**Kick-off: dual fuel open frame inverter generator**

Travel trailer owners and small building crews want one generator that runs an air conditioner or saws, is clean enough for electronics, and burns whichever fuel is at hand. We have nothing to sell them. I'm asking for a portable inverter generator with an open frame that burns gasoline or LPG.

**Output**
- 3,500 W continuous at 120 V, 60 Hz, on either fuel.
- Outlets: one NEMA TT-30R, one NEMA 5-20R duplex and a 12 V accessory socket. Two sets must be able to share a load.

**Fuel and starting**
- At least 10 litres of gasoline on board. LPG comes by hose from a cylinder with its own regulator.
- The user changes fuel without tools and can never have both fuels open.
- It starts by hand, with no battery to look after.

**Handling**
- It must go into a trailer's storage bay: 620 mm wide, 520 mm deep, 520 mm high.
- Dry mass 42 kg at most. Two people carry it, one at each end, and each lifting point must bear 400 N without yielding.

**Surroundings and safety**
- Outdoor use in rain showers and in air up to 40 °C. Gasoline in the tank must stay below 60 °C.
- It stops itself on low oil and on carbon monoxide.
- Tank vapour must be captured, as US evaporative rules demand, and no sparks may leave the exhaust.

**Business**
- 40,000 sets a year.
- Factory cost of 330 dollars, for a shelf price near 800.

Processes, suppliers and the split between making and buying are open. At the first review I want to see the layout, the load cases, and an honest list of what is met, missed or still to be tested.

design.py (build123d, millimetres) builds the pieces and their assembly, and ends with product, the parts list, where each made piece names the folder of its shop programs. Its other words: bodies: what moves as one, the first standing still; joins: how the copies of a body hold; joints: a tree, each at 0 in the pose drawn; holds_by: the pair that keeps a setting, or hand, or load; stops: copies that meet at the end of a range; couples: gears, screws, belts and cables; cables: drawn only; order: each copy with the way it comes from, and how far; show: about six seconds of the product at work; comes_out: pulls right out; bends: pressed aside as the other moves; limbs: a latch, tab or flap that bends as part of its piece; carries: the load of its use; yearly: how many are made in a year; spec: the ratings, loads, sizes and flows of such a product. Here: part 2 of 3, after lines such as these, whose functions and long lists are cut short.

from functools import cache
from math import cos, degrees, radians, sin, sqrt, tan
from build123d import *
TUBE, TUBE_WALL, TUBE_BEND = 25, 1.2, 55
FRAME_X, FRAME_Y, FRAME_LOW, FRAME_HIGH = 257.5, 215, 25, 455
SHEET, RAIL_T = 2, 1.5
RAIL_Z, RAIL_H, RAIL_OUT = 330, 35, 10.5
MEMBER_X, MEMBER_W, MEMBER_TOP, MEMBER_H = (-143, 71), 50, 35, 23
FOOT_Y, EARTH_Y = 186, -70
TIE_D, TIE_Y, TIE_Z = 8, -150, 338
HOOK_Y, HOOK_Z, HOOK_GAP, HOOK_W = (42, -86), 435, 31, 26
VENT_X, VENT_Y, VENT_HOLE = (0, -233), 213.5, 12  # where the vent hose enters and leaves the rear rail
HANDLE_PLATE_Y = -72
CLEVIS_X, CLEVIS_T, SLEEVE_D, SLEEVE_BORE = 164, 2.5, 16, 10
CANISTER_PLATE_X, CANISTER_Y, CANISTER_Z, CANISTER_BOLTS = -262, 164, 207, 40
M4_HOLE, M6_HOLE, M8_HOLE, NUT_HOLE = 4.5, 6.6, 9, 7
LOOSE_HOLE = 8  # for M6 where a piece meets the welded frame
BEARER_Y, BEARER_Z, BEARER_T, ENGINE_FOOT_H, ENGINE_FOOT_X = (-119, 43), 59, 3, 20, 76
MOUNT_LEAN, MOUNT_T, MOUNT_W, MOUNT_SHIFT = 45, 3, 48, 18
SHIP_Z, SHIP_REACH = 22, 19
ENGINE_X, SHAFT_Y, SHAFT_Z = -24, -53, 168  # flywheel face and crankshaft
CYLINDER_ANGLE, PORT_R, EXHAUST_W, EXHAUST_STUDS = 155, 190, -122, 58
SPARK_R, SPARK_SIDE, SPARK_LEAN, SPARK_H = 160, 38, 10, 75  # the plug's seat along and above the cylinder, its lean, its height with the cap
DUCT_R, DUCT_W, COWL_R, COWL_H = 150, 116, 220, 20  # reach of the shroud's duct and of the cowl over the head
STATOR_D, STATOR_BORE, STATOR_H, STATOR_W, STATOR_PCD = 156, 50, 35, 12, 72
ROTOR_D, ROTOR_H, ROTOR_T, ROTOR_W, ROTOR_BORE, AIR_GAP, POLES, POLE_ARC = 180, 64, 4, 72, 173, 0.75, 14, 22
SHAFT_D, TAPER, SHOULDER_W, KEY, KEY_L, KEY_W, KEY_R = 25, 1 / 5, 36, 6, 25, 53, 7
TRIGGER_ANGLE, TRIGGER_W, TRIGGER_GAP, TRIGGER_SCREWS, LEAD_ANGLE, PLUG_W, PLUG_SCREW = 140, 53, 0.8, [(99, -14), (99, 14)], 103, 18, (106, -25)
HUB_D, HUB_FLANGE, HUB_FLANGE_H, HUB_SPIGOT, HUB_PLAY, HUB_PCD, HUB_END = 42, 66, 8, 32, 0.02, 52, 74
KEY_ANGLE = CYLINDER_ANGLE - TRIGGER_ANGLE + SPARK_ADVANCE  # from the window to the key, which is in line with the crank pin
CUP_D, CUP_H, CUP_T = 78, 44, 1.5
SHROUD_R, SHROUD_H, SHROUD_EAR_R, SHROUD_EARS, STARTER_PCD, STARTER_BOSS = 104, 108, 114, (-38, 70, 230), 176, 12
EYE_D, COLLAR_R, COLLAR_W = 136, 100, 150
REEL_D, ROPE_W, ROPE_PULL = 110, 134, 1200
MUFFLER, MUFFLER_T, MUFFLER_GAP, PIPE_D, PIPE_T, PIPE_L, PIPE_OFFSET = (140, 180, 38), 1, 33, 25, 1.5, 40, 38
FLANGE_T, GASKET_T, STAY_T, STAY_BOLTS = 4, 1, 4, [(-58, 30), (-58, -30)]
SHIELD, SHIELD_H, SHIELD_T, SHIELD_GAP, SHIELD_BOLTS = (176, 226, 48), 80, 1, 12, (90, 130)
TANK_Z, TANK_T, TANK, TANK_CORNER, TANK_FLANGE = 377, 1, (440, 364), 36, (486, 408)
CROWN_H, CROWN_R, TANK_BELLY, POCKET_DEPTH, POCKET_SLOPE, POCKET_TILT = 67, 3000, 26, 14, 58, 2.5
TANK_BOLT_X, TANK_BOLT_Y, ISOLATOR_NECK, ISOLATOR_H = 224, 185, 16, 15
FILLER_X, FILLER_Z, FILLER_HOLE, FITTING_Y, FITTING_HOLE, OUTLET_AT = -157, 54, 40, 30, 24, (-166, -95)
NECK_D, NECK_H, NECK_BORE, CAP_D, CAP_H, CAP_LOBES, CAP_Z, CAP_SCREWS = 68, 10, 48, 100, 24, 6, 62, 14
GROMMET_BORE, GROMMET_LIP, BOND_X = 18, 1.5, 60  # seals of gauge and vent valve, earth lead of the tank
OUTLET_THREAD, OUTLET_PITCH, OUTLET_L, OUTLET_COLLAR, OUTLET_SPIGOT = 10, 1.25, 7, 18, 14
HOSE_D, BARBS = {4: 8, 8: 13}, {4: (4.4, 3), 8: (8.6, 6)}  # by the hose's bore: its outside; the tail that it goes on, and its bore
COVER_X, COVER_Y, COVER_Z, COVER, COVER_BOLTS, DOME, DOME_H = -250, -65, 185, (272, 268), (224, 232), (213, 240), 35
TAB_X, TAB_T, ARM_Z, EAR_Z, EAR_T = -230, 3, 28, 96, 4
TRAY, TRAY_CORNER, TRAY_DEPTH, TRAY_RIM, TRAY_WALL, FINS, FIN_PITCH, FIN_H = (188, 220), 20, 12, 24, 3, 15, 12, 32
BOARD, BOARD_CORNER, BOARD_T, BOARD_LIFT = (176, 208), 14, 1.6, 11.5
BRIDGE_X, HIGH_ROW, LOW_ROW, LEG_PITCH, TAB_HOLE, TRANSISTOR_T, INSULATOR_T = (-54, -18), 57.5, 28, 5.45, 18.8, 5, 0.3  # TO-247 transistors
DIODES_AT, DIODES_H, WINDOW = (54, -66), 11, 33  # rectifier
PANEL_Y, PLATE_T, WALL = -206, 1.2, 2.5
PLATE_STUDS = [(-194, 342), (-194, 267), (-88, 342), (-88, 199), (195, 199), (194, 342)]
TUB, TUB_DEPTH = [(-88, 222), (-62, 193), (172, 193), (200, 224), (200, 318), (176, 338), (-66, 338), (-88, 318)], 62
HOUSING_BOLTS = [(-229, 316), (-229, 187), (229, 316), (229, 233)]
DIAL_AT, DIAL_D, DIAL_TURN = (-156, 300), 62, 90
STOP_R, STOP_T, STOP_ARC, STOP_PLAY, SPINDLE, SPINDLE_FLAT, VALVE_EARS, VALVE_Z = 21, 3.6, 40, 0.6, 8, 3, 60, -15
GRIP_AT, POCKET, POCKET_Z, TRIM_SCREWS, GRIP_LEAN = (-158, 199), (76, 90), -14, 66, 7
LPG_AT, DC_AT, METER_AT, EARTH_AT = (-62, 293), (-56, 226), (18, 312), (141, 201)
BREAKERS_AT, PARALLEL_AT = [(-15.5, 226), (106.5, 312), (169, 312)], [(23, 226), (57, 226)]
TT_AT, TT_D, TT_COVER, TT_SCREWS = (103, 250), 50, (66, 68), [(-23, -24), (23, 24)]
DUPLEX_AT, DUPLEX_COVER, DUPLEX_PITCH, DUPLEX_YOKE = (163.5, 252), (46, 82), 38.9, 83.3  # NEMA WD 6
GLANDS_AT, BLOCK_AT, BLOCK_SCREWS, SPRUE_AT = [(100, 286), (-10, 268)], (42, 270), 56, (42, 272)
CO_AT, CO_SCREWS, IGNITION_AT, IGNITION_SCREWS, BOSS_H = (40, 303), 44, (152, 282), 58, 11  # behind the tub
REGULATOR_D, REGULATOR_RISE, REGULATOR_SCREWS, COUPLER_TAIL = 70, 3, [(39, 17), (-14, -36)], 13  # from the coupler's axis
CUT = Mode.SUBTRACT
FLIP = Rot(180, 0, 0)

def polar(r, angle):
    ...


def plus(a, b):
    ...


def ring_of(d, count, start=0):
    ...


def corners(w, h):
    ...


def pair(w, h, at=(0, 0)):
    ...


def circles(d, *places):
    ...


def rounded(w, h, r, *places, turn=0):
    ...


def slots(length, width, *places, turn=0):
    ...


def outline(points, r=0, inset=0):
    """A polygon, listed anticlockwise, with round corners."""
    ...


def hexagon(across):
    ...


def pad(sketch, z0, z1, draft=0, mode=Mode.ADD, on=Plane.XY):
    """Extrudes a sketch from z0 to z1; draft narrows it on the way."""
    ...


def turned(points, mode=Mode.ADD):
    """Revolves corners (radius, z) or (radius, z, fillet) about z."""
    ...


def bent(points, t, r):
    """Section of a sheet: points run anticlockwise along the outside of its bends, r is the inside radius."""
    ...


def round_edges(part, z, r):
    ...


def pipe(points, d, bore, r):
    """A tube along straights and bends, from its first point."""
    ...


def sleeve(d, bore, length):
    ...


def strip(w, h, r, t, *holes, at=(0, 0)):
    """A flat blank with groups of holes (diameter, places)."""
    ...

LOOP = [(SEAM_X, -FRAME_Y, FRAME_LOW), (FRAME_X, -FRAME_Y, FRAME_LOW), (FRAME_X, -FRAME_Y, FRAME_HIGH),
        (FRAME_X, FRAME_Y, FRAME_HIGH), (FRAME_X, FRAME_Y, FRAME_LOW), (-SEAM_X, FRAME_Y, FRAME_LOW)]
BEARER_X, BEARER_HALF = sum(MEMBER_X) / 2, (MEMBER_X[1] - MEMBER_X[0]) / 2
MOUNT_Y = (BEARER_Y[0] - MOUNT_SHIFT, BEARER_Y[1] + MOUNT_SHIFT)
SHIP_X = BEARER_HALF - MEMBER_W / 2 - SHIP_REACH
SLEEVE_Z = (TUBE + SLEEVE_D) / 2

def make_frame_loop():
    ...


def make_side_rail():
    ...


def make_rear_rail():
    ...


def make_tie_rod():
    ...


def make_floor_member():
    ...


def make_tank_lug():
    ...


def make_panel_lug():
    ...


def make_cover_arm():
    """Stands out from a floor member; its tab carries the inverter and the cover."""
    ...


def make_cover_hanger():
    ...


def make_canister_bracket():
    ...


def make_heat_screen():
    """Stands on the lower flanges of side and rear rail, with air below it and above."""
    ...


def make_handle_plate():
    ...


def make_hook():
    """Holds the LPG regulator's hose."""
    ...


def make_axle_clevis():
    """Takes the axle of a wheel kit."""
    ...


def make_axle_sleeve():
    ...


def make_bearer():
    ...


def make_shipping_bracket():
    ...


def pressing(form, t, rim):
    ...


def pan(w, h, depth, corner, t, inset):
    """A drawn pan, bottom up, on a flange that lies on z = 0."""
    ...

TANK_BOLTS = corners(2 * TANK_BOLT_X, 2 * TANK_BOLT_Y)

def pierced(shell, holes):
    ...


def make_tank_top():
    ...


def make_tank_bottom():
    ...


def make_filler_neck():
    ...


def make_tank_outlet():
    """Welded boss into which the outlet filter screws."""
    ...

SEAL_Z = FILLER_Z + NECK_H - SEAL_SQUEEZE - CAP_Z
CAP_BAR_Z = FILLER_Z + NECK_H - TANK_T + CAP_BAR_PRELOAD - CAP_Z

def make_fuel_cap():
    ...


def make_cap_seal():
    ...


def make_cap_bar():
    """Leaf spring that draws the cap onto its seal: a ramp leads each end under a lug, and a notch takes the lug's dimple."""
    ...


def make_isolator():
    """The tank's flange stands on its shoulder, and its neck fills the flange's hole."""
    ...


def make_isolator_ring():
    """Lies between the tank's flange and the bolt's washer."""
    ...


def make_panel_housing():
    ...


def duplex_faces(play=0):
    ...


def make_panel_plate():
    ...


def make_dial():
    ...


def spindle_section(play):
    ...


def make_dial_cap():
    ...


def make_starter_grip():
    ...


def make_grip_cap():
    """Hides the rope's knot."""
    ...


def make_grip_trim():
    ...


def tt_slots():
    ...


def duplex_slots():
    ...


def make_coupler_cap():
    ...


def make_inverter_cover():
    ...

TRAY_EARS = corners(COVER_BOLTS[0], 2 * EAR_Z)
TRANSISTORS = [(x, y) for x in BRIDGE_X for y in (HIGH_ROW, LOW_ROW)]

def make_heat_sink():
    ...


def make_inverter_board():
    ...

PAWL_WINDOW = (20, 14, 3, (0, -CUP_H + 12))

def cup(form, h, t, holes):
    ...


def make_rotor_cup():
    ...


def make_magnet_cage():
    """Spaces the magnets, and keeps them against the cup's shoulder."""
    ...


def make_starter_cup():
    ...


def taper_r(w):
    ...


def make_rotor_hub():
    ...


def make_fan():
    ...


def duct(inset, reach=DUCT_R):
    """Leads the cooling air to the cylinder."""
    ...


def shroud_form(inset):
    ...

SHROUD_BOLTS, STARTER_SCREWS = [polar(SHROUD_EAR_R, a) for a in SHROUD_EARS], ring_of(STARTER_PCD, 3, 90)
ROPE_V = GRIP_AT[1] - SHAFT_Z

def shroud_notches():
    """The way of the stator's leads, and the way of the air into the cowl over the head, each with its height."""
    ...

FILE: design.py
def make_shroud():
    with BuildPart() as part:
        add(shroud_form(0))
        for angle in SHROUD_EARS:
            pad(rounded(26, 20, 6, polar(SHROUD_EAR_R - 3, angle), turn=angle), 0, 3.5, 2)
        turned([(COLLAR_R - WALL, SHROUD_H - 5), (COLLAR_R + 0.2, SHROUD_H - 5), (COLLAR_R - 0.3, COLLAR_W), (COLLAR_R - 2, COLLAR_W)])  # draws the air along the inverter's fins
        pad(rounded(30, 14, 0, (COLLAR_R - 5, ROPE_V)), COLLAR_W, ROPE_W - 6, 3, CUT)  # rope
        pad(Rot(0, 0, LEAD_ANGLE) * circles(11, PLUG_SCREW), 0, PLUG_W, 1)  # carries the alternator's plug
        pad(Rot(0, 0, LEAD_ANGLE) * circles(3.5, PLUG_SCREW), PLUG_W, 2, 0.6, CUT)
        add(shroud_form(WALL), mode=CUT)
        pad(circles(10, *STARTER_SCREWS), SHROUD_H, SHROUD_H + STARTER_BOSS, 1)
        pad(circles(3.5, *STARTER_SCREWS), SHROUD_H + STARTER_BOSS, SHROUD_H - 0.5, 0.6, CUT)
        pad(circles(EYE_D), SHROUD_H, SHROUD_H - WALL, mode=CUT)
        pad(circles(M6_HOLE, *SHROUD_BOLTS), 0, 3.5, mode=CUT)
        for notch, high in shroud_notches():
            pad(notch, 0, high, 3, CUT)
    return part.part


def muffler_form(inset):
    return pan(*MUFFLER, 30, MUFFLER_T, inset)


MUFFLER_RIM, MUFFLER_HOLES = (MUFFLER[0] + 26, MUFFLER[1] + 26, 43), [(PIPE_D + 0.2, [(0, PIPE_OFFSET)])]


def make_muffler_shell():
    return pierced(pressing(muffler_form, MUFFLER_T, rounded(*MUFFLER_RIM)), MUFFLER_HOLES)


def make_muffler_baffle():
    return strip(*MUFFLER_RIM, MUFFLER_T, (7, [(16 * i, 16 * j) for i in range(-3, 4) for j in (-1, 0, 1)]))


def make_exhaust_pipe():
    return sleeve(PIPE_D, PIPE_D - 2 * PIPE_T, PIPE_L)


def port_flange(t, bore):
    return strip(40, EXHAUST_STUDS + 22, 14, t, (bore, [(0, 0)]), (M8_HOLE, pair(0, EXHAUST_STUDS)))


def make_exhaust_flange():
    return port_flange(FLANGE_T, PIPE_D + 0.2)


def make_muffler_stay():
    """Doubles the muffler's wall round the inlet pipe, and bolts to the crankcase."""
    with BuildPart() as part:
        high, low = bolts = [(PORT[0] - x, y - PORT[1]) for x, y in STAY_BOLTS]
        pad(outline([plus(low, (-14, -14)), plus(low, (18, -14)), (48, -45), (48, 33), (-42, 33), plus(high, (-14, 12))], 10), 0, STAY_T)
        pad(circles(PIPE_D + 0.2), 0, STAY_T, mode=CUT)
        pad(circles(M8_HOLE + 1, *bolts), 0, STAY_T, mode=CUT)
    return part.part


def shield_form(inset):
    with BuildPart() as form:
        w, h, r = SHIELD
        pad(rounded(w - 2 * inset, h - 2 * inset, r - inset), -SHIELD_H - 20, -inset)
        round_edges(form, -inset, 9 - inset)
    return form.part


SHIELD_SPACERS = corners(*SHIELD_BOLTS)
SHIELD_HOLES = [(LOOSE_HOLE, SHIELD_SPACERS), (PIPE_D + 15, [(0, -PIPE_OFFSET)])]
SHIELD_SLOT, SHIELD_VENTS = (56, 6, 2.9), [(0, 16 * i) for i in range(6)]


def make_heat_shield():
    """A drawn box round the muffler, bolted near its four corners so that the engine can't set it ringing."""
    with BuildPart() as part:
        add(cup(shield_form, SHIELD_H, SHIELD_T, SHIELD_HOLES))
        pad(rounded(*SHIELD_SLOT, *SHIELD_VENTS), 0, -SHIELD_T, mode=CUT)
    return part.part


# ---------- bought units
ENGINE_FEET = [(SHAFT_Y - y, ENGINE_X - x) for y in BEARER_Y for x in (MEMBER_X[1] - ENGINE_FOOT_X, MEMBER_X[1])]
FOOT_V = BEARER_Z + BEARER_T - SHAFT_Z
PORT, CARB_BARBS, CARB_TOP = polar(PORT_R, CYLINDER_ANGLE), (32, 58), 20
STATOR_BOLTS, TRIGGER_PILLARS = ring_of(STATOR_PCD, 3, 90), [plus(polar(r, TRIGGER_ANGLE), polar(side, TRIGGER_ANGLE + 90)) for r, side in TRIGGER_SCREWS]
TRIGGER_SEAT, COIL_AT = TRIGGER_W - 6, (-28, 96, -90)
SPARK_SEAT = Plane((*plus(polar(SPARK_R, CYLINDER_ANGLE), polar(SPARK_SIDE, CYLINDER_ANGLE - 90)), -67), z_dir=(*polar(1, CYLINDER_ANGLE - SPARK_LEAN), 0))
STAY_W = EXHAUST_W - MUFFLER_GAP + STAY_T
CLEANER_BARB = (-193, -18, 100)
DOWNWARD = Plane.XZ  # the engine is drawn along its shaft: this plane's z is down


def barb(d, bore, at, z0, z1, on=Plane.XY):
    """A hose tail from z0 to z1, with a bead that keeps hose and clamp on."""
    bead = z1 - 3 if z1 > z0 else z1 + 3
    pad(circles(d, at), z0, bead, on=on)
    pad(circles(1.15 * d, at), bead, z1, 2 * d, on=on)
    pad(circles(bore, at), z1, z0 + (z0 - z1) / 4, mode=CUT, on=on)


def make_engine():
    """224 cc engine: x toward the panel, y up, z along the shaft from the flywheel face. Mostly."""
    along = Plane((0, 0, -67), x_dir=(0, 0, 1), z_dir=(*polar(1, CYLINDER_ANGLE), 0))
    with BuildPart() as part:
        case = [(-80, -90), (52, -90), (52, -66), (75, -48), (75, 60), (20, 85), (-60, 85), (-80, -20)]
        pad(outline(case, 10), -4, -107)
        pad(outline(case, 10, 6), -107, -125, 8)  # crankcase cover
        pad(rounded(186, ENGINE_FOOT_H, 2, (-15, FOOT_V + ENGINE_FOOT_H / 2)), -7, -107)
        pad(rounded(178, 9, 0, (-15, FOOT_V + 4.5)), -38, -78, mode=CUT)
        pad(circles(M8_HOLE, *ENGINE_FEET), -FOOT_V, -FOOT_V - ENGINE_FOOT_H, mode=CUT, on=DOWNWARD)
        pad(circles(14, (71, -96)), -7, 84)  # drain pipe
        pad(Pos(71, -96) * hexagon(11), 84, 91)
        pad(duct(0, COWL_R) - duct(1.5, COWL_R), 0, -16)  # air guides: they lead the shroud's air through the fins of barrel and head
        pad(duct(0, COWL_R) - duct(-0.5), 0, COWL_H)
        pad(duct(1.5, COWL_R) - duct(-0.5), 0, COWL_H - 1.5, mode=CUT)
        pad(rounded(104, 1.5, 0, *pair(0, DUCT_W - 1.5)), 60, COWL_R - 12, on=along)
        pad(circles(2 * SHROUD_R), 0, -4)
        for angle in SHROUD_EARS:
            pad(rounded(28, 16, 7, polar(SHROUD_EAR_R - 6, angle), turn=angle), 0, -6)
        pad(circles(14, *SHROUD_BOLTS), 0, -14)
        pad(circles(6, *SHROUD_BOLTS), 0, -14, mode=CUT)
        pad(circles(14, *STATOR_BOLTS), 0, STATOR_W)
        pad(circles(6, *STATOR_BOLTS), STATOR_W, -8, mode=CUT)
        pad(circles(STATOR_BORE - 0.05), 0, STATOR_W + 5)  # spigot that centres the stator
        pad(circles(25.1), STATOR_W + 5, -30, mode=CUT)
        pad(rounded(7, 40, 1, polar(95.5, LEAD_ANGLE), turn=LEAD_ANGLE), 0, 8)  # bridge that keeps the stator's leads off the rotor
        pad(rounded(8, 34, 0, polar(95.5, LEAD_ANGLE), turn=LEAD_ANGLE), 1.8, 6.2, mode=CUT)
        pad(circles(9, *TRIGGER_PILLARS), 0, TRIGGER_SEAT)
        pad(circles(4, *TRIGGER_PILLARS), TRIGGER_SEAT, TRIGGER_SEAT - 12, mode=CUT)
        pad(circles(84), 50, 166, on=along)  # cylinder, fins, head, valve cover
        for r in range(96, 216, 9):
            pad(rounded(104, 100, 12), r, r + 3, on=along)
        pad(rounded(100, 68, 10), 164, 216, on=along)
        pad(rounded(84, 68, 14), 216, 240, 8, on=along)
        pad(circles(28), 0, SPARK_H, mode=CUT, on=SPARK_SEAT)  # well for a 21 mm plug spanner, which comes in from the rear
        pad(circles(18), -12, SPARK_H, on=SPARK_SEAT)  # spark plug with its cap
        pad(rounded(30, 24, 4, COIL_AT[:2]), COIL_AT[2], COIL_AT[2] - 16)  # ignition coil
        pad(rounded(40, EXHAUST_STUDS + 22, 14, PORT), -105, EXHAUST_W)
        pad(circles(8, *pair(0, EXHAUST_STUDS, PORT)), EXHAUST_W, EXHAUST_W - 16)
        pad(circles(22, PORT), EXHAUST_W, -95, mode=CUT)
        pad(circles(22, *STAY_BOLTS), -120, STAY_W)
        pad(circles(8, *STAY_BOLTS), STAY_W, STAY_W + 22, mode=CUT)
        pad(circles(32, PORT), -17, COWL_H + 2)  # insulator, and carburettor with bowl, fuel and gas tails
        pad(rounded(34, 2 * CARB_TOP, 8, PORT), COWL_H + 2, 76)
        pad(circles(38, (PORT[0], 44)), -PORT[1], 55 - PORT[1], on=DOWNWARD)
        for w, tail in zip(CARB_BARBS, BARBS.values()):
            barb(*tail, (PORT[0], w), -PORT[1] - CARB_TOP, -PORT[1] - CARB_TOP - 14, DOWNWARD)
        pad(rounded(74, 160, 14, (-205, CLEANER_BARB[1] + 80)), 75, 125)  # air cleaner
        barb(*BARBS[4], CLEANER_BARB[::2], -CLEANER_BARB[1], 14 - CLEANER_BARB[1], DOWNWARD)
        pad(circles(18, (-94, -56)), 75, 80, on=Plane.YZ)  # drain plug
        pad(Pos(-94, -56) * hexagon(11), 80, 87, on=Plane.YZ)
        filler = Plane((52, -54, -116), z_dir=(1, 0.15, -0.1))
        pad(circles(20), -20, 22, on=filler)  # dipstick
        pad(circles(28), 22, 31, on=filler)
        pad(circles(22), 31, 28, mode=CUT, on=filler)
        pad(rounded(24, 14, 2, (10, 90)), -40, -70)  # socket for coil, earth, oil sensor and throttle
    return part.part


def make_ignition_trigger():
    """Senses the window in the rotor's wall."""
    with BuildPart() as part:
        r = TRIGGER_SCREWS[0][0]
        add(strip(10, 38, 4, 3, (M4_HOLE, TRIGGER_SCREWS), at=(r, 0)))
        pad(rounded(14, 16, 2, (r + 1, 0)), 0, 12)
        pad(circles(5, (0, TRIGGER_W - TRIGGER_SEAT)), ROTOR_D / 2 + TRIGGER_GAP, r, on=Plane.YZ)
    return part.part


def make_alternator_plug():
    """Socket on the stator's leads and plug on the inverter's, latched together."""
    with BuildPart() as part:
        pad(rounded(14, 26, 2, (113, 0)), 0, 24)
        pad(rounded(11, 23, 1.5, (113, 0)), 24, 42)
        pad(rounded(3, 8, 0, (119.5, 0)), 16, 36)  # latch
        pad(rounded(9, 20, 3, plus(PLUG_SCREW, (1.5, 5))), 0, 3)
        pad(circles(M4_HOLE, PLUG_SCREW), 0, 3, mode=CUT)
    return part.part


def key_outline(tight=0):
    return slots(KEY_L, KEY - tight, (0, KEY_W), turn=90)


def make_crankshaft():
    with BuildPart() as part:
        r, end = SHAFT_D / 2, HUB_END - 4
        turned([(0, -30), (r, -30), (r, SHOULDER_W), (taper_r(end), end), (7, end), (7, HUB_END + 17), (0, HUB_END + 17)])
        pad(key_outline(0.03), KEY_R, SHAFT_D, mode=CUT, on=Plane.YZ)
    return part.part


def make_key():
    with BuildPart() as part:
        pad(key_outline(), KEY_R, KEY_R + KEY, on=Plane.YZ)
    return part.part


def make_stator():
    with BuildPart() as part:
        with BuildSketch() as teeth:
            Circle(STATOR_D / 2)
            with PolarLocations(STATOR_D / 2, 21, 180 / 21):
                Rectangle(48, 3.5, mode=CUT)  # air passes between the coils
            Circle(STATOR_BORE / 2, mode=CUT)
            add(circles(M6_HOLE, *STATOR_BOLTS), mode=CUT)
        pad(teeth.sketch, 0, STATOR_H)
    return part.part


def make_winding():
    """The coils' ends, as they stand out of one side of the stator."""
    with BuildPart() as part:
        with BuildSketch() as coils:
            with PolarLocations(60, 21):
                RectangleRounded(22, 13, 4)
        pad(coils.sketch, 0, 7, 15)
        turned([(47, 0), (53, 0), (53, 4), (47, 4)])
    return part.part


def make_magnet():
    with BuildPart() as part:
        inner, outer = STATOR_D / 2 + AIR_GAP, ROTOR_BORE / 2 - 0.05
        with BuildSketch(Plane.XZ):
            Polygon((inner, 0), (outer, 0), (outer, STATOR_H), (inner, STATOR_H), align=None)
        revolve(axis=Axis.Z, revolution_arc=POLE_ARC)
    return part.part


STARTER_W = SHROUD_H + STARTER_BOSS


def make_starter_case():
    with BuildPart() as part:
        turned([(0, 26), (72, 26, 6), (75, 0), (77, 0), (74, 28, 8), (0, 28)])  # it stands on the shroud's bosses, open all round below
        with BuildSketch() as vents:
            with PolarLocations(69, 30, 6):
                RectangleRounded(24, 8.5, 2)
        pad(vents.sketch, 4, 28, mode=CUT)  # slots round the side and the face, outside the reel
        pad(circles(20, *ring_of(STARTER_PCD - 4, 3, 90)), 0, 2)
        pad(circles(5.2, *STARTER_SCREWS), 0, 2, mode=CUT)
        pad(circles(12), 26, -6)  # spindle of the reel
        guide = Plane((0, ROPE_V, ROPE_W - STARTER_W), z_dir=(1, 0, 0))
        pad(circles(14), 64, 84, on=guide)
        pad(circles(6), 58, 84, mode=CUT, on=guide)
    return part.part

def make_starter_reel():
    """Drawn at rest; when it turns, the two pawls swing out into the starter cup's windows."""
    with BuildPart() as part:
        r, w, pawl = REEL_D / 2, ROPE_W - STARTER_W, ROTOR_W + CUP_T - PAWL_WINDOW[3][1] - STARTER_W
        turned([(0, -20), (24, -20), (24, w - 7), (r, w - 7), (r, w - 3), (r - 20, w - 3), (r - 20, w + 3), (r, w + 3), (r, w + 11.8), (6.1, w + 11.8), (6.1, -6.2), (0, -6.2)])
        pad(rounded(10, 22, 3, *pair(52, 0)), pawl - 4, pawl + 4)
    return part.part

def mount(stud):
    """Rubber block bonded between two bent plates, with a stud down and a stud up; the origin is at the lower stud."""
    with BuildPart() as part:
        t, rise, (x, z) = MOUNT_T, BEARER_Z - MEMBER_TOP - MOUNT_T, polar(30, MOUNT_LEAN)
        for y, h, size in ((0, 0, 1), (MOUNT_SHIFT, rise, 0.85)):
            pad(bent([(y - 16 - x * size, h + z * size), (y - 16, h), (y + 11, h)], t, 2), -MOUNT_W / 2, MOUNT_W / 2, on=Plane.YZ)
        block = Plane((0, -16 - x * 0.53, z * 0.53), x_dir=(1, 0, 0), z_dir=(0, *polar(1, MOUNT_LEAN)))
        pad(outline([(-12, -10), (12, -10), (18, -4), (18, 4), (12, 10), (-12, 10), (-18, 4), (-18, -4)]), 1, (MOUNT_SHIFT + rise) * sin(radians(MOUNT_LEAN)) + 1, on=block)
        pad(circles(8), 0, -13)
        pad(circles(8, (0, MOUNT_SHIFT)), rise + t, rise + t + stud)
        pad(circles(14), t, t + 2)
    return part.part


def make_foot():
    with BuildPart() as part:
        h = MEMBER_TOP - SHEET
        turned([(3.3, h), (3.3, h - 6), (8.5, h - 6), (9, 0), (13, 0), (15, h)])
    return part.part


def make_strainer():
    with BuildPart() as part:
        turned([(0, -60), (17, -60), (FILLER_HOLE / 2 - 0.3, 0), (23, 0), (23, 1.2), (18.5, 1.2), (16, -59), (0, -59)])
        pad(rounded(2, 16, 0, *[(4 * i, 0) for i in range(-3, 4)]), -60, -59, mode=CUT)
    return part.part


def make_outlet_filter():
    """Hose tail with a screen that stands in the tank; the screen's mesh is drawn as slots"""
    with BuildPart() as part:
        pad(hexagon(14), 0, 5)
        pad(circles(OUTLET_THREAD), 0, -OUTLET_L - 3)
        pad(circles(8), -OUTLET_L - 3, -40)
        barb(*BARBS[4], (0, 0), 5, 19)
        pad(circles(6), 2, -39, mode=CUT)
        for turn in (0, 90):
            pad(rounded(10, 2.5, 0, turn=turn), -OUTLET_L - 4, -38, mode=CUT)
    return part.part


def make_hose_grommet():
    with BuildPart() as part:
        r, bore = VENT_HOLE / 2, HOSE_D[4] / 2
        turned([(bore, -2), (r + 1.3, -2, 0.8), (r + 1.3, 0), (r, 0), (r, RAIL_T), (r + 1.3, RAIL_T), (r + 1.3, RAIL_T + 2, 0.8), (bore, RAIL_T + 2)])
    return part.part


def tank_fitting(top):
    """A barbed stem that squeezes its grommet against the tank's hole, under the head that top outlines."""
    r = GROMMET_BORE / 2 + 0.5
    turned([(0, -14), (r - 1.5, -14), (r + 0.5, -5.4), (r, -5), (r, GROMMET_LIP), *top])


def make_tank_grommet():
    with BuildPart() as part:
        r, bore = FITTING_HOLE / 2, GROMMET_BORE / 2
        turned([(bore, -5), (r - 0.5, -5), (r + 1, -1.3), (r, -1.3), (r, 0), (r + 4, 0), (r + 4, GROMMET_LIP), (bore, GROMMET_LIP)])
    return part.part


def make_level_gauge():
    with BuildPart() as part:
        tank_fitting([(16.5, GROMMET_LIP), (16.5, 2.5), (15, 2.5), (15, 4.5, 1.5), (0, 5)])
        pad(rounded(0.8, 7, 0, *[(4 * i, 0) for i in range(-2, 3)]), 5, 4.3, mode=CUT)  # scale
        pad(circles(4), -14, -50)  # float on its rod
        pad(circles(16), -50, -76)
    return part.part


VENT_Z = 15


def make_rollover_valve():
    with BuildPart() as part:
        tank_fitting([(17.5, GROMMET_LIP), (17.5, 7), (16, 7), (16, 11.5, 2), (0, 12)])
        pad(rounded(8, 9, 2.5, (0, VENT_Z - 0.7)), 4, -17, on=Plane.XZ)
        barb(*BARBS[4], (0, VENT_Z), -17, -31, Plane.XZ)
        pad(circles(3, (0, VENT_Z)), 0, -17, mode=CUT, on=Plane.XZ)
        pad(circles(4), -14, VENT_Z + 2, mode=CUT)
    return part.part


CANISTER_X, CANISTER_FOOT, CANISTER_TOP, CANISTER_PORTS = 34, -64, 60, [(-8, -21), (14, -8)]


def make_canister():
    with BuildPart() as part:
        x, foot, top = CANISTER_X, CANISTER_FOOT, CANISTER_TOP
        pad(rounded(50, 66, 11, (x, -6)), foot, top - 4)
        round_edges(part, foot, 3)
        pad(rounded(56, 72, 14, (x, -6)), top - 9, top - 4.6)  # rim, and over the seam the lid
        pad(rounded(56, 72, 14, (x, -6)), top - 4, top)
        round_edges(part, top, 1.5)
        pad(rounded(20, 28, 4, *[(x + i, j - 6) for i, j in corners(24, 32)]), top, top - 1, mode=CUT)
        pad(circles(9, *pair(-22, 42, (x, -6))), top - 1, top)
        pad(circles(5, (x, -6), *pair(-22, 42, (x, -6))), top, top - 0.6, mode=CUT)
        pad(rounded(26, 64, 3), 0, 10, on=Plane.YZ)
        pad(circles(6, *pair(0, CANISTER_BOLTS)), 0, 11, mode=CUT, on=Plane.YZ)
        for i, j in CANISTER_PORTS:
            barb(*BARBS[4], (x + i, j - 6), foot, foot - 14)
        barb(12, 8, (x - 10, 4), foot, foot - 9)  # fresh air
    return part.part


VALVE_PORTS, VALVE_BACK = [((-10, 10), 4), ((-10, -10), 4), ((10, -10), 8), ((10, 10), 8)], VALVE_Z - 22


def make_fuel_valve():
    with BuildPart() as part:
        pad(rounded(VALVE_EARS + 12, 14, 6), VALVE_Z, VALVE_Z - 3)
        pad(circles(42), VALVE_Z, VALVE_BACK)
        pad(circles(M4_HOLE, *pair(VALVE_EARS, 0)), VALVE_Z, VALVE_Z - 3, mode=CUT)
        pad(circles(SPINDLE + 0.1), VALVE_Z, VALVE_Z - 14, mode=CUT)
        for at, d in VALVE_PORTS:
            barb(*BARBS[d], at, VALVE_BACK, VALVE_BACK - 14)
    return part.part


def make_valve_spindle():
    with BuildPart() as part:
        pad(circles(SPINDLE), VALVE_Z - 14, -4)
        pad(spindle_section(0), -4, 6.5)
        pad(circles(4), 6.5, -5, mode=CUT)
    return part.part


def make_lpg_coupler():
    with BuildPart() as part:
        r, end = COUPLER_TAIL / 2, -TUB_DEPTH - 14
        turned([(6, 14), (6, 2), (3, 2), (3, end), (r - 0.5, end), (r, end + 1.5), (r, -13), (8, -13), (8, 0), (12, 0), (12, 14)])
    return part.part


REGULATOR_OUT = (-REGULATOR_D / 2 + 1, DIAL_AT[1] + VALVE_PORTS[2][0][1] - LPG_AT[1], -4)


def make_gas_regulator():
    """Plugs onto the coupler's tail. A spring shuts it unless the engine sucks; its diaphragm and valve are left out"""
    with BuildPart() as part:
        r, (x, y, z) = REGULATOR_D / 2, REGULATOR_OUT
        pad(circles(REGULATOR_D, (0, REGULATOR_RISE)), BOSS_H - 1, -10)
        pad(circles(REGULATOR_D - 6, (0, REGULATOR_RISE)), -10, -14, 45)
        pad(circles(16, *REGULATOR_SCREWS), 0, -3)
        pad(circles(M4_HOLE, *REGULATOR_SCREWS), 0, -3, mode=CUT)
        pad(circles(10, (y, z)), x + 4, x, on=Plane.YZ)
        barb(*BARBS[8], (y, z), x, x - 14, Plane.YZ)
        pad(circles(BARBS[8][1], (y, z)), x, x + 8, mode=CUT, on=Plane.YZ)
        pad(circles(COUPLER_TAIL), BOSS_H - 1, -1, mode=CUT)
        pad(circles(2 * r - 8, (0, REGULATOR_RISE)), -1, -8, mode=CUT)
    return part.part


def tabs(z, *places):
    """6.3 mm push-on terminals behind a panel part."""
    pad(rounded(6.3, 1, 0, *places), z, z - 7)


def screw_terminals(*places):
    """Each takes one ring lug of up to 6 mm2."""
    pad(rounded(8, 8, 1, *places), TAB_Z, TAB_Z - 4.5)
    pad(circles(7, *places), TAB_Z - 4.5, TAB_Z - 7)


TAB_Z = -26
METER_TABS = [(14 * i, 0) for i in range(-2, 3)] + [(-7, -10)]  # 12 V minus, CO lamp, oil lamp, neutral, live; the oil lamp's return
BREAKER_TABS, DC_TABS, TT_TABS, DUPLEX_TABS = pair(16, 0), pair(12, 0), [(-14, -10), (14, -10), (0, 16)], [(-10, 0), (10, 0), (0, -24)]


def make_breaker():
    with BuildPart() as part:
        pad(rounded(29, 14, 1.5), -PLATE_T, TAB_Z)
        pad(circles(11), -PLATE_T, 5)
        pad(circles(6), 5, 10)
        screw_terminals(*BREAKER_TABS)
    return part.part


def make_breaker_boot():
    with BuildPart() as part:
        turned([(5.5, 0), (10, 0), (10, 4), (7.5, 4.5), (7, 14, 1), (0, 14), (0, 12), (5.5, 12)])
        pad(circles(1.2, *ring_of(20, 30)), 0, 4.5, mode=CUT)
    return part.part


def make_dc_socket():
    with BuildPart() as part:
        turned([(0, TAB_Z), (14, TAB_Z), (14, 0), (18, 0), (18, 2.5, 1), (10.5, 2.5), (10.5, TAB_Z + 2), (0, TAB_Z + 2)])  # 21 mm accessory socket
        tabs(TAB_Z, *DC_TABS)
    return part.part


def make_dc_lid():
    with BuildPart() as part:
        turned([(8.5, 2.5), (8.5, -1), (10.8, -1), (10.8, 2.5), (14, 2.5), (14, 6, 1), (8, 6), (8, 5.4), (0, 5.4), (0, 2.5)])
        pad(rounded(11, 12, 0, (0, 18)), 2.5, 6.5)
        pad(rounded(10, 12, 4.5, (0, -16)), 4, 6)
    return part.part


def make_parallel_socket():
    with BuildPart() as part:
        pad(rounded(18, 18, 3), 0, 3)
        pad(circles(10), 0, TAB_Z)
        pad(circles(4), 3, -18, mode=CUT)
        screw_terminals((0, 0))
    return part.part


def make_trailer_outlet():
    with BuildPart() as part:
        pad(circles(TT_D), -PLATE_T, 5)
        pad(circles(56), -PLATE_T, TAB_Z)
        pad(rounded(80, 13, 6, turn=46), -PLATE_T, -PLATE_T - 5)
        pad(circles(4, *TT_SCREWS), -PLATE_T, -PLATE_T - 5, mode=CUT)
        pad(tt_slots(), 5, -18, mode=CUT)
        screw_terminals(*TT_TABS)
    return part.part


def make_duplex_outlet():
    with BuildPart() as part:
        pad(duplex_faces(), -PLATE_T, 4)
        pad(rounded(34, 68, 4), -PLATE_T, TAB_Z)
        pad(rounded(18, DUPLEX_YOKE + 8.5, 3), -PLATE_T, -PLATE_T - 2)
        pad(circles(6, *pair(0, DUPLEX_YOKE)), -PLATE_T, -PLATE_T - 2, mode=CUT)
        pad(duplex_slots(), 4, -14, mode=CUT)
        screw_terminals(*DUPLEX_TABS)
    return part.part


LAMPS = [(33, 13 - 6 * i) for i in range(5)]


def make_meter():
    with BuildPart() as part:
        pad(rounded(89, 43, 5), 0, 3.5, 20)
        pad(rounded(82, 36, 2), 0, TAB_Z)
        pad(rounded(82, 36, 3), 3.5, 2.8, mode=CUT)
        pad(rounded(39, 17, 2, (-19, 7)), 2.8, 1.3, mode=CUT)
        pad(rounded(5, 4, 0, *LAMPS), 2.8, 1.3, mode=CUT)
        pad(circles(7.5, (-28, -8.5)), 2.8, 3.8)  # mode button
        for side in (-1, 1):  # latches
            pad(outline([(side * 41, -8), (side * 41.8, -PLATE_T), (side * 41, -PLATE_T)][::side]), -8, 8, on=Plane.XZ)
        tabs(TAB_Z, *METER_TABS)
    return part.part


DIODE_TABS = [(-9, -9), (-9, 0), (-9, 9), (9, 9), (9, -9)]  # three phases, plus, minus
CHARGE_TABS, BLOCK_WAYS = corners(18, 18), [8 * i for i in range(-2, 3)]
CO_TABS = [(9 * i, 10) for i in (-1, 0, 1)] + pair(18, 0, (0, -10))  # minus, plus, lamp; stop contact
IGNITION_TABS = [(9 * i - 13.5, 9 * j) for j in (1, 0, -1) for i in range(4)]  # winding, trigger; coil, earth, oil sensor, oil lamp; CO stop, dial's stop


def rectifier(terminals):
    with BuildPart() as part:
        pad(rounded(28.5, 28.5, 3), 0, DIODES_H)
        pad(circles(5.3), 0, DIODES_H, mode=CUT)
        tabs(DIODES_H + 7, *terminals)
    return part.part


def make_power_transistor():
    """TO-247, tab down, with its legs bent up to the board; the origin lies under the middle leg."""
    with BuildPart() as part:
        add(strip(16, 21, 0, TRANSISTOR_T, (3.6, [(0, TAB_HOLE)]), at=(0, 14.5)))
        for x in (-LEG_PITCH, 0, LEG_PITCH):
            pad(rounded(1.1, 4.5, 0, (x, 2.25)), 2.4, 3)
            pad(circles(1.3, (x, 0)), 2.4, BOARD_LIFT + BOARD_T + 0.7)
    return part.part


def module(screws, terminals):
    """A potted box that hangs by two ears on bosses behind the tub."""
    pad(rounded(screws - 12, 30, 3), 1 - BOSS_H, 6)
    pad(rounded(screws + 11, 12, 4), 0, 3)
    pad(circles(M4_HOLE, *pair(screws, 0)), 0, 3, mode=CUT)
    tabs(13, *terminals)


def make_co_module():
    with BuildPart() as part:
        module(CO_SCREWS, CO_TABS)
        pad(circles(10), 6, 4, mode=CUT)  # the sensor's port lies open to the room
    return part.part


def make_ignition_module():
    with BuildPart() as part:
        module(IGNITION_SCREWS, IGNITION_TABS)
    return part.part


def make_terminal_block():
    """Two brass bars with five screw ways each: live above, neutral below."""
    with BuildPart() as part:
        add(strip(BLOCK_SCREWS + 10, 12, 4, 3, (M4_HOLE, pair(BLOCK_SCREWS, 0))))
        pad(rounded(44, 30, 2), 0, 20)
        pad(circles(5.5, *[(x, y) for x in BLOCK_WAYS for y in (-8, 8)]), 20, 15, mode=CUT)
        for side in (-1, 1):
            pad(circles(5.5, *[(x, 9) for x in BLOCK_WAYS]), 15 * side, 12 * side, mode=CUT, on=Plane.XZ)
    return part.part


def make_cable_gland():
    with BuildPart() as part:
        turned([(0, -9), (10, -9), (10, 0), (11, 0), (11, 19, 4), (0, 19)])
        pad(hexagon(24), 0, 4)
        pad(circles(11), -9, 19, mode=CUT)
    return part.part


def make_spark_arrester():
    with BuildPart() as part:
        r = PIPE_D / 2
        turned([(r, 0), (r + 1, 0), (r + 1, 38), (0, 38), (0, 37), (r, 37)])
        pad(rounded(7, 8, 1, (r + 4, 0)), 1, 9)  # screw of its band
        for i in range(6):  # the screen's mesh is drawn as slots
            pad(rounded(PIPE_D + 4, 3, 0, turn=30 * i), 14, 35, mode=CUT)
    return part.part


def hose_clamp(d):
    with BuildPart() as part:
        pad(circles(d + 1.4), -3, 3)
        for angle in (60, 120):
            pad(rounded(9, 0.8, 0, polar(d / 2 + 4, angle), turn=angle), -1.5, 1.5)
        pad(circles(d - 0.2), -3, 3, mode=CUT)
    return part.part


def ring_terminal(d):
    with BuildPart() as part:
        pad(circles(2 * d), 0, 1)
        pad(rounded(d + 6, 5, 0, (d / 2 + 3, 0)), 0, 1)
        pad(circles(5, (0, 2.5)), d + 4, d + 16, on=Plane.YZ)
        pad(circles(d + 0.4), 0, 1, mode=CUT)
    return part.part


# Fasteners by thread: pitch, across flats, flange, its edge, bolt's head, nut's height
FLANGED = {4: (0.7, 7, 10, 0.8, 0, 4.6), 5: (0.8, 8, 11.8, 1, 5.4, 5), 6: (1, 10, 14.2, 1.1, 6.6, 6), 8: (1.25, 13, 17.9, 1.2, 8.1, 8), 14: (1.5, 21, 29.9, 2.1, 0, 14)}
PAN_HEADS = {3: (5.6, 2.4), 4: (8, 3.1), 4.2: (8, 3.5), 5: (9.5, 3.7)}


def flanged(d, length=0):
    """A flange bolt of that length, or a flange nut."""
    pitch, across, flange, edge, head, nut = FLANGED[d]
    with BuildPart() as part:
        pad(hexagon(across), 0, head if length else nut)
        turned([(0, 0), (flange / 2, 0), (flange / 2, edge), (across / 2 - 0.1, edge + 0.22 * (flange - across)), (0, edge)])
        pad(circles(d), 0, -length or nut, mode=Mode.ADD if length else CUT)
    return part.part


def pan_screw(d, length):
    head, high = PAN_HEADS[d]
    with BuildPart() as part:
        turned([(0, -length), (0.35 * d, -length), (d / 2, 0.15 * d - length), (d / 2, 0), (head / 2, 0), (head / 2, high, 0.55 * high), (0, high)])
        for turn in (0, 90):
            pad(rounded(0.9 * d, 0.2 * d, 0, turn=turn), high, 0.4 * high, mode=CUT)
    return part.part


def hex_nut(d, across, high):
    with BuildPart() as part:
        pad(hexagon(across), 0, high)
        pad(circles(d), 0, high, mode=CUT)
    return part.part


def make_weld_stud():
    with BuildPart() as part:
        turned([(0, 0), (2.75, 0), (2.75, 1), (2, 1), (2, 10), (0, 10)])
    return part.part


def make_earth_stud():
    """Its collar is welded to the plate; the inner end takes the outlets' earth, the outer the owner's lead."""
    with BuildPart() as part:
        turned([(0, -13), (3, -13), (3, 0), (6.5, 0), (6.5, 1.5), (3, 1.5), (3, 12), (0, 12)])
    return part.part


# ---------- places
def facing(at, z, x=None):
    return Plane(at, x_dir=x, z_dir=z).location


def leftward(*at):
    """z toward the inverter's side, x toward the panel, y up."""
    return facing(at, (-1, 0, 0), (0, -1, 0))


def on_panel(at, z=0):
    return facing((0, PANEL_Y, 0), (0, -1, 0), (1, 0, 0)) * Pos(*at, z)


def behind_tub(at, z=0):
    return on_panel(at, TUB_BACK - BOSS_H) * FLIP * Pos(0, 0, z)


def on_shaft(w, at=(0, 0)):
    return leftward(ENGINE_X, SHAFT_Y, SHAFT_Z) * Pos(*at, w)


def on_cover(x, at=(0, 0)):
    return leftward(x, COVER_Y, COVER_Z) * Pos(*at, 0)


def on_tank(at, z):
    return Pos(*at, TANK_Z + z)


def spot(place, *at):
    return tuple(round(v, 2) for v in (place * Pos(*at)).position)


HALF_TURN, RIGHTWARD = Rot(0, 0, 180), Rot(0, 180, 0)
RAIL_TOP, BEARER_TOP, MEMBER_UNDER = RAIL_Z + RAIL_H, BEARER_Z + BEARER_T, MEMBER_TOP - SHEET
BOARD_X = TAB_X + TRAY_DEPTH - BOARD_LIFT
FITTING_Z = CROWN_H - (FITTING_Y - 17) ** 2 / (2 * CROWN_R) - 0.05
FLOOR_Z, TUB_BACK = -PLATE_T - WALL, -TUB_DEPTH - WALL
bearers = [Pos(BEARER_X, BEARER_Y[0], BEARER_Z), Pos(BEARER_X, BEARER_Y[1], BEARER_Z) * HALF_TURN]
mounts = [[Pos(x, MOUNT_Y[0], MEMBER_TOP), Pos(x, MOUNT_Y[1], MEMBER_TOP) * HALF_TURN] for x in MEMBER_X]
feet = [(x, y) for x in MEMBER_X for y in (-FOOT_Y, FOOT_Y)]
cover_lugs = [COVER_Y - COVER_BOLTS[0] / 2, COVER_Y + COVER_BOLTS[0] / 2]
shipping = [b * Pos(SHIP_X, 0, 0) for b in bearers]
shipping_side = [s * facing((SHIP_REACH - SHEET, 0, SHIP_Z - BEARER_Z), (-1, 0, 0)) for s in shipping]
engine_bolts = [Pos(MEMBER_X[1] - ENGINE_FOOT_X, y, BEARER_Z) for y in BEARER_Y]
engine_nuts = [Pos(x, y, BEARER_TOP + ENGINE_FOOT_H + (i == 2)) for i, (x, y) in enumerate((x, y) for x in (MEMBER_X[1] - ENGINE_FOOT_X, MEMBER_X[1]) for y in BEARER_Y)]
frame_earth = Pos(MEMBER_X[1], EARTH_Y, MEMBER_TOP)
engine_earth = Pos(MEMBER_X[1], BEARER_Y[0], BEARER_TOP + ENGINE_FOOT_H)
panel_earth = on_panel(EARTH_AT, -PLATE_T - 1.5) * FLIP * Rot(0, 0, 190)
canister = Pos(CANISTER_PLATE_X + SHEET, CANISTER_Y, CANISTER_Z)
port = on_shaft(EXHAUST_W, PORT) * RIGHTWARD  # z along the exhaust
muffler = port * Pos(0, -PIPE_OFFSET, MUFFLER_GAP + MUFFLER[2])  # inner face of the baffle
muffler_out = muffler * Pos(0, 0, MUFFLER_T + MUFFLER[2])
shield = muffler_out * Pos(0, 0, SHIELD_GAP + SHIELD_T)
tail = muffler_out * Pos(0, -PIPE_OFFSET, -8)
grip = on_panel(GRIP_AT, POCKET_Z + 2) * Rot(0, 0, GRIP_LEAN)
cap = on_tank((FILLER_X, 0), CAP_Z)
diodes = on_cover(TAB_X + TRAY_DEPTH, DIODES_AT)
outlet = on_tank(OUTLET_AT, -TANK_BELLY) * FLIP
yoke = pair(0, DUPLEX_YOKE, DUPLEX_AT)
block_screws = pair(BLOCK_SCREWS, 0, BLOCK_AT)
regulator = on_panel(LPG_AT, TUB_BACK - BOSS_H)

trigger, plug = on_shaft(TRIGGER_SEAT) * Rot(0, 0, TRIGGER_ANGLE), on_shaft(PLUG_W) * Rot(0, 0, LEAD_ANGLE)
crank = on_shaft(0) * Rot(0, 0, KEY_ANGLE)
outlet_filter = outlet * Pos(0, 0, OUTLET_L + 1)
transistors = [on_cover(TAB_X + TRAY_DEPTH, at) for at in TRANSISTORS]
charger = Pos(MEMBER_X[0], EARTH_Y, MEMBER_TOP)  # the floor member cools this rectifier

bonds = [on_tank((BOND_X, TANK_FLANGE[1] / 2 - 8), TANK_T), Pos(BOND_X, FRAME_Y + 3, RAIL_TOP)]

valve_ends = [spot(on_panel(DIAL_AT), *at, VALVE_BACK - 2) for at, _ in VALVE_PORTS]
carb_ends = [spot(on_shaft(w, PORT), 0, CARB_TOP + 2, 0) for w in CARB_BARBS]
canister_ends = [spot(canister, CANISTER_X + i, j - 6, CANISTER_FOOT - 2) for i, j in CANISTER_PORTS]
tank_end, lpg_end, cleaner_end = spot(outlet_filter, 0, 0, 7), spot(regulator * Pos(-2, 0, 0), *REGULATOR_OUT), spot(on_shaft(0), CLEANER_BARB[0], CLEANER_BARB[1] - 2, CLEANER_BARB[2])
vent_end = spot(on_tank((0, FITTING_Y), FITTING_Z), 0, 19, VENT_Z)
at_y, at_z = lambda p, y: (p[0], y, p[2]), lambda p, z: (p[0], p[1], z)
HOSES = {
    "Fuel hose": (4, 14, [tank_end, at_z(tank_end, valve_ends[0][2]), valve_ends[0]]),
    "Carburettor hose": (4, 18, [valve_ends[1], at_y(valve_ends[1], -30), (carb_ends[0][0], 40, 308), at_z(carb_ends[0], 308), carb_ends[0]]),
    "Coupler hose": (8, 26, [lpg_end, at_y(valve_ends[2], lpg_end[1]), valve_ends[2]]),
    "Gas hose": (8, 40, [valve_ends[3], at_y(valve_ends[3], -80), (carb_ends[1][0], -10, 328), at_z(carb_ends[1], 328), carb_ends[1]]),
    "Vent hose": (4, [150, 70, 40, 14, 14, 40, 40, 28],
                  [vent_end, at_y(vent_end, 110), (0, 184, 435), (0, VENT_Y, 402), *[(x, VENT_Y, RAIL_Z + RAIL_H / 2) for x in VENT_X],
                   (VENT_X[1], VENT_Y, 124), (VENT_X[1], 186, 97), at_z(canister_ends[0], 97), canister_ends[0]]),
    "Purge hose": (4, 24, [canister_ends[1], at_z(canister_ends[1], 90), (-184, 146, 62), at_z(cleaner_end, 62), cleaner_end])}
clamps = {bore: [facing(Vector(a) + (Vector(b) - Vector(a)).normalized() * 4, Vector(b) - Vector(a)) for d, _, run in HOSES.values() if d == bore
                 for a, b in (run[:2], run[:-3:-1])] for bore in HOSE_D}


def hose(name):
    bore, bend, run = HOSES[name]
    return Pos(run[0]) * pipe(run, HOSE_D[bore], bore, bend)


def copies(piece, *places):
    return [place * piece for place in places]


if __name__ == "__main__":
    assembly = Compound(children=[
        *copies(make_frame_loop(), Pos(LOOP[0]), HALF_TURN * Pos(LOOP[0])),  # Frame loop
        *copies(make_side_rail(), *[turn * Pos(-FRAME_X, 0, RAIL_Z) for turn in (Rot(), HALF_TURN)]),  # Side rail
        Pos(0, FRAME_Y, RAIL_Z) * Rot(0, 0, -90) * make_rear_rail(),  # Rear rail-1
        leftward(0, TIE_Y, TIE_Z) * make_tie_rod(),  # Tie rod-1
        *copies(make_floor_member(), *[Pos(x, 0, MEMBER_TOP) for x in MEMBER_X]),  # Floor member
        *copies(make_tank_lug(), *[Pos(x, y, RAIL_TOP) * Rot(0, 0, 180 * (x < 0)) for x, y in TANK_BOLTS]),  # Tank lug
        *copies(make_panel_lug(), *[on_panel(at, -1 - SHEET) * Rot(0, 0, 180 * (at[0] < 0)) for at in HOUSING_BOLTS]),  # Panel lug
        *copies(make_cover_arm(), *[Pos(TAB_X, y, ARM_Z) for y in cover_lugs]),  # Cover arm
        *copies(make_cover_hanger(), *[Pos(TAB_X, y, RAIL_Z) for y in cover_lugs]),  # Cover hanger
        Pos(CANISTER_PLATE_X, CANISTER_Y, CANISTER_Z) * make_canister_bracket(),  # Canister bracket-1
        Pos(-FRAME_X, HANDLE_PLATE_Y, FRAME_HIGH) * make_handle_plate(),  # Handle plate-1
        Pos(FRAME_X, FRAME_Y, RAIL_Z + RAIL_T) * make_heat_screen(),  # Heat screen-1
        *copies(make_hook(), *[Pos(FRAME_X, y, HOOK_Z) for y in HOOK_Y]),  # Hook
        *copies(make_axle_clevis(), *[Pos(CLEVIS_X, y, FRAME_LOW) for y in (-FRAME_Y, FRAME_Y)]),  # Axle clevis
        *copies(make_axle_sleeve(), *[facing((CLEVIS_X, y - TUBE / 2, FRAME_LOW + SLEEVE_Z), (0, 1, 0)) for y in (-FRAME_Y, FRAME_Y)]),  # Axle sleeve
        *copies(hex_nut(6, 11, 5), *[Pos(*at, RAIL_TOP) * FLIP for at in TANK_BOLTS], *[on_panel(at, -1 - SHEET) * FLIP for at in HOUSING_BOLTS],
                *[on_cover(TAB_X + TAB_T, at) * FLIP for at in corners(*COVER_BOLTS) + TRAY_EARS],
                *[s * Pos(0, 0, BEARER_T) for s in shipping]),  # Weld nut
        *copies(make_foot(), *[Pos(*at, 0) for at in feet]),  # Foot
        *copies(mount(14), *mounts[0]),  # Short mount
        *copies(mount(35), *mounts[1]),  # Long mount
        *copies(make_bearer(), *bearers),  # Bearer
        *copies(make_shipping_bracket(), *shipping),  # Shipping bracket
        on_shaft(0) * make_engine(),  # Engine-1
        crank * make_crankshaft(),  # Crankshaft-1
        crank * make_key(),  # Key-1
        on_shaft(STATOR_W) * make_stator(),  # Stator-1
        *copies(make_winding(), on_shaft(STATOR_W) * FLIP, on_shaft(STATOR_W + STATOR_H)),  # Winding
        on_shaft(SHOULDER_W) * make_rotor_hub(),  # Rotor hub-1
        on_shaft(ROTOR_W) * make_rotor_cup(),  # Rotor cup-1
        *copies(make_magnet(), *[on_shaft(STATOR_W) * Rot(0, 0, 360 * i / POLES) for i in range(POLES)]),  # Magnet
        on_shaft(STATOR_W) * make_magnet_cage(),  # Magnet cage-1
        on_shaft(ROTOR_W) * FLIP * make_starter_cup(),  # Starter cup-1
        on_shaft(ROTOR_W) * make_fan(),  # Fan-1
        on_shaft(HUB_END) * flanged(14),  # Rotor nut-1
        trigger * make_ignition_trigger(),  # Ignition trigger-1
        on_shaft(0) * make_shroud(),  # Shroud-1
        plug * make_alternator_plug(),  # Alternator plug-1
        on_shaft(STARTER_W) * make_starter_case(),  # Starter case-1
        on_shaft(STARTER_W) * make_starter_reel(),  # Starter reel-1
        port * port_flange(GASKET_T, 22),  # Exhaust gasket-1
        port * Pos(0, 0, GASKET_T) * make_exhaust_flange(),  # Exhaust flange-1
        *copies(make_exhaust_pipe(), port * Pos(0, 0, GASKET_T + 1), tail),  # Exhaust pipe
        *copies(make_muffler_shell(), muffler * RIGHTWARD, muffler * Pos(0, 0, MUFFLER_T) * HALF_TURN),  # Muffler shell
        muffler * make_muffler_baffle(),  # Muffler baffle-1
        port * Pos(0, 0, MUFFLER_GAP - STAY_T) * make_muffler_stay(),  # Muffler stay-1
        *copies(sleeve(14, 6, SHIELD_GAP), *[muffler_out * Pos(*at, 0) for at in SHIELD_SPACERS]),  # Weld spacer
        shield * make_heat_shield(),  # Heat shield-1
        tail * Pos(0, 0, PIPE_L - 12) * make_spark_arrester(),  # Spark arrester-1
        on_cover(TAB_X) * make_heat_sink(),  # Heat sink-1
        *copies(strip(20, 25, 0, INSULATOR_T, (3.2, [(0, TAB_HOLE)]), at=(0, 14.5)), *transistors),  # Insulating pad
        *copies(make_power_transistor(), *[t * Pos(0, 0, INSULATOR_T) for t in transistors]),  # Power transistor
        diodes * rectifier(DIODE_TABS),  # Link rectifier-1
        on_cover(BOARD_X) * make_inverter_board(),  # Inverter board-1
        on_cover(COVER_X) * make_inverter_cover(),  # Inverter cover-1
        canister * make_canister(),  # Canister-1
        on_tank((0, 0), 0) * make_tank_top(),  # Tank top-1
        on_tank((0, 0), 0) * FLIP * make_tank_bottom(),  # Tank bottom-1
        on_tank((FILLER_X, 0), FILLER_Z) * make_filler_neck(),  # Filler neck-1
        outlet * make_tank_outlet(),  # Tank outlet-1
        outlet * Pos(0, 0, OUTLET_L) * sleeve(14, OUTLET_THREAD + 0.2, 1),  # Sealing ring-1
        outlet_filter * make_outlet_filter(),  # Outlet filter-1
        on_tank((FILLER_X, 0), FILLER_Z) * make_strainer(),  # Strainer-1
        *copies(make_tank_grommet(), *[on_tank(at, FITTING_Z) for at in pair(0, 2 * FITTING_Y)]),  # Tank grommet
        on_tank((0, -FITTING_Y), FITTING_Z) * make_level_gauge(),  # Level gauge-1
        on_tank((0, FITTING_Y), FITTING_Z) * make_rollover_valve(),  # Rollover valve-1
        cap * make_fuel_cap(),  # Fuel cap-1
        cap * Pos(0, 0, SEAL_Z) * make_cap_seal(),  # Cap seal-1
        cap * Pos(0, 0, CAP_BAR_Z) * make_cap_bar(),  # Cap bar-1
        *copies(make_isolator(), *[Pos(*at, RAIL_TOP + SHEET) for at in TANK_BOLTS]),  # Isolator
        *copies(make_isolator_ring(), *[on_tank(at, TANK_T) for at in TANK_BOLTS]),  # Isolator ring
        *copies(sleeve(9, M6_HOLE, ISOLATOR_H), *[Pos(*at, RAIL_TOP + SHEET) for at in TANK_BOLTS]),  # Tank bush
        *copies(sleeve(25, 6.4, 1.5), *[Pos(*at, RAIL_TOP + SHEET + ISOLATOR_H) for at in TANK_BOLTS]),  # Tank washer
        on_panel((0, 0)) * make_panel_housing(),  # Panel housing-1
        on_panel((0, 0)) * make_panel_plate(),  # Panel plate-1
        *copies(make_weld_stud(), *[on_panel(at, -PLATE_T) * FLIP for at in PLATE_STUDS + yoke], *bonds),  # Weld stud
        on_panel(EARTH_AT, -PLATE_T) * FLIP * make_earth_stud(),  # Earth stud-1
        on_panel(EARTH_AT) * sleeve(12, 6.4, 1.6),  # Earth washer-1
        on_panel(DIAL_AT) * make_fuel_valve(),  # Fuel valve-1
        on_panel(DIAL_AT) * make_valve_spindle(),  # Valve spindle-1
        on_panel(DIAL_AT) * make_dial(),  # Dial-1
        on_panel(DIAL_AT, 25) * make_dial_cap(),  # Dial cap-1
        on_panel(GRIP_AT, POCKET_Z) * make_grip_trim(),  # Grip trim-1
        grip * make_starter_grip(),  # Starter grip-1
        grip * Pos(0, 0, 34) * make_grip_cap(),  # Grip cap-1
        on_panel(LPG_AT) * make_lpg_coupler(),  # LPG coupler-1
        on_panel(LPG_AT, -PLATE_T) * FLIP * hex_nut(16, 24, 8),  # Coupler nut-1
        on_panel(LPG_AT) * make_coupler_cap(),  # Coupler cap-1
        on_panel(DC_AT) * make_dc_socket(),  # DC socket-1
        on_panel(DC_AT) * make_dc_lid(),  # DC lid-1
        on_panel(DC_AT, -PLATE_T) * FLIP * sleeve(36, 28, 6),  # DC ring nut-1
        on_panel(BREAKERS_AT[0]) * (breaker := make_breaker()),  # DC breaker-1
        on_panel(BREAKERS_AT[1]) * breaker,  # Trailer breaker-1
        on_panel(BREAKERS_AT[2]) * breaker,  # Duplex breaker-1
        *copies(make_breaker_boot(), *map(on_panel, BREAKERS_AT)),  # Breaker boot
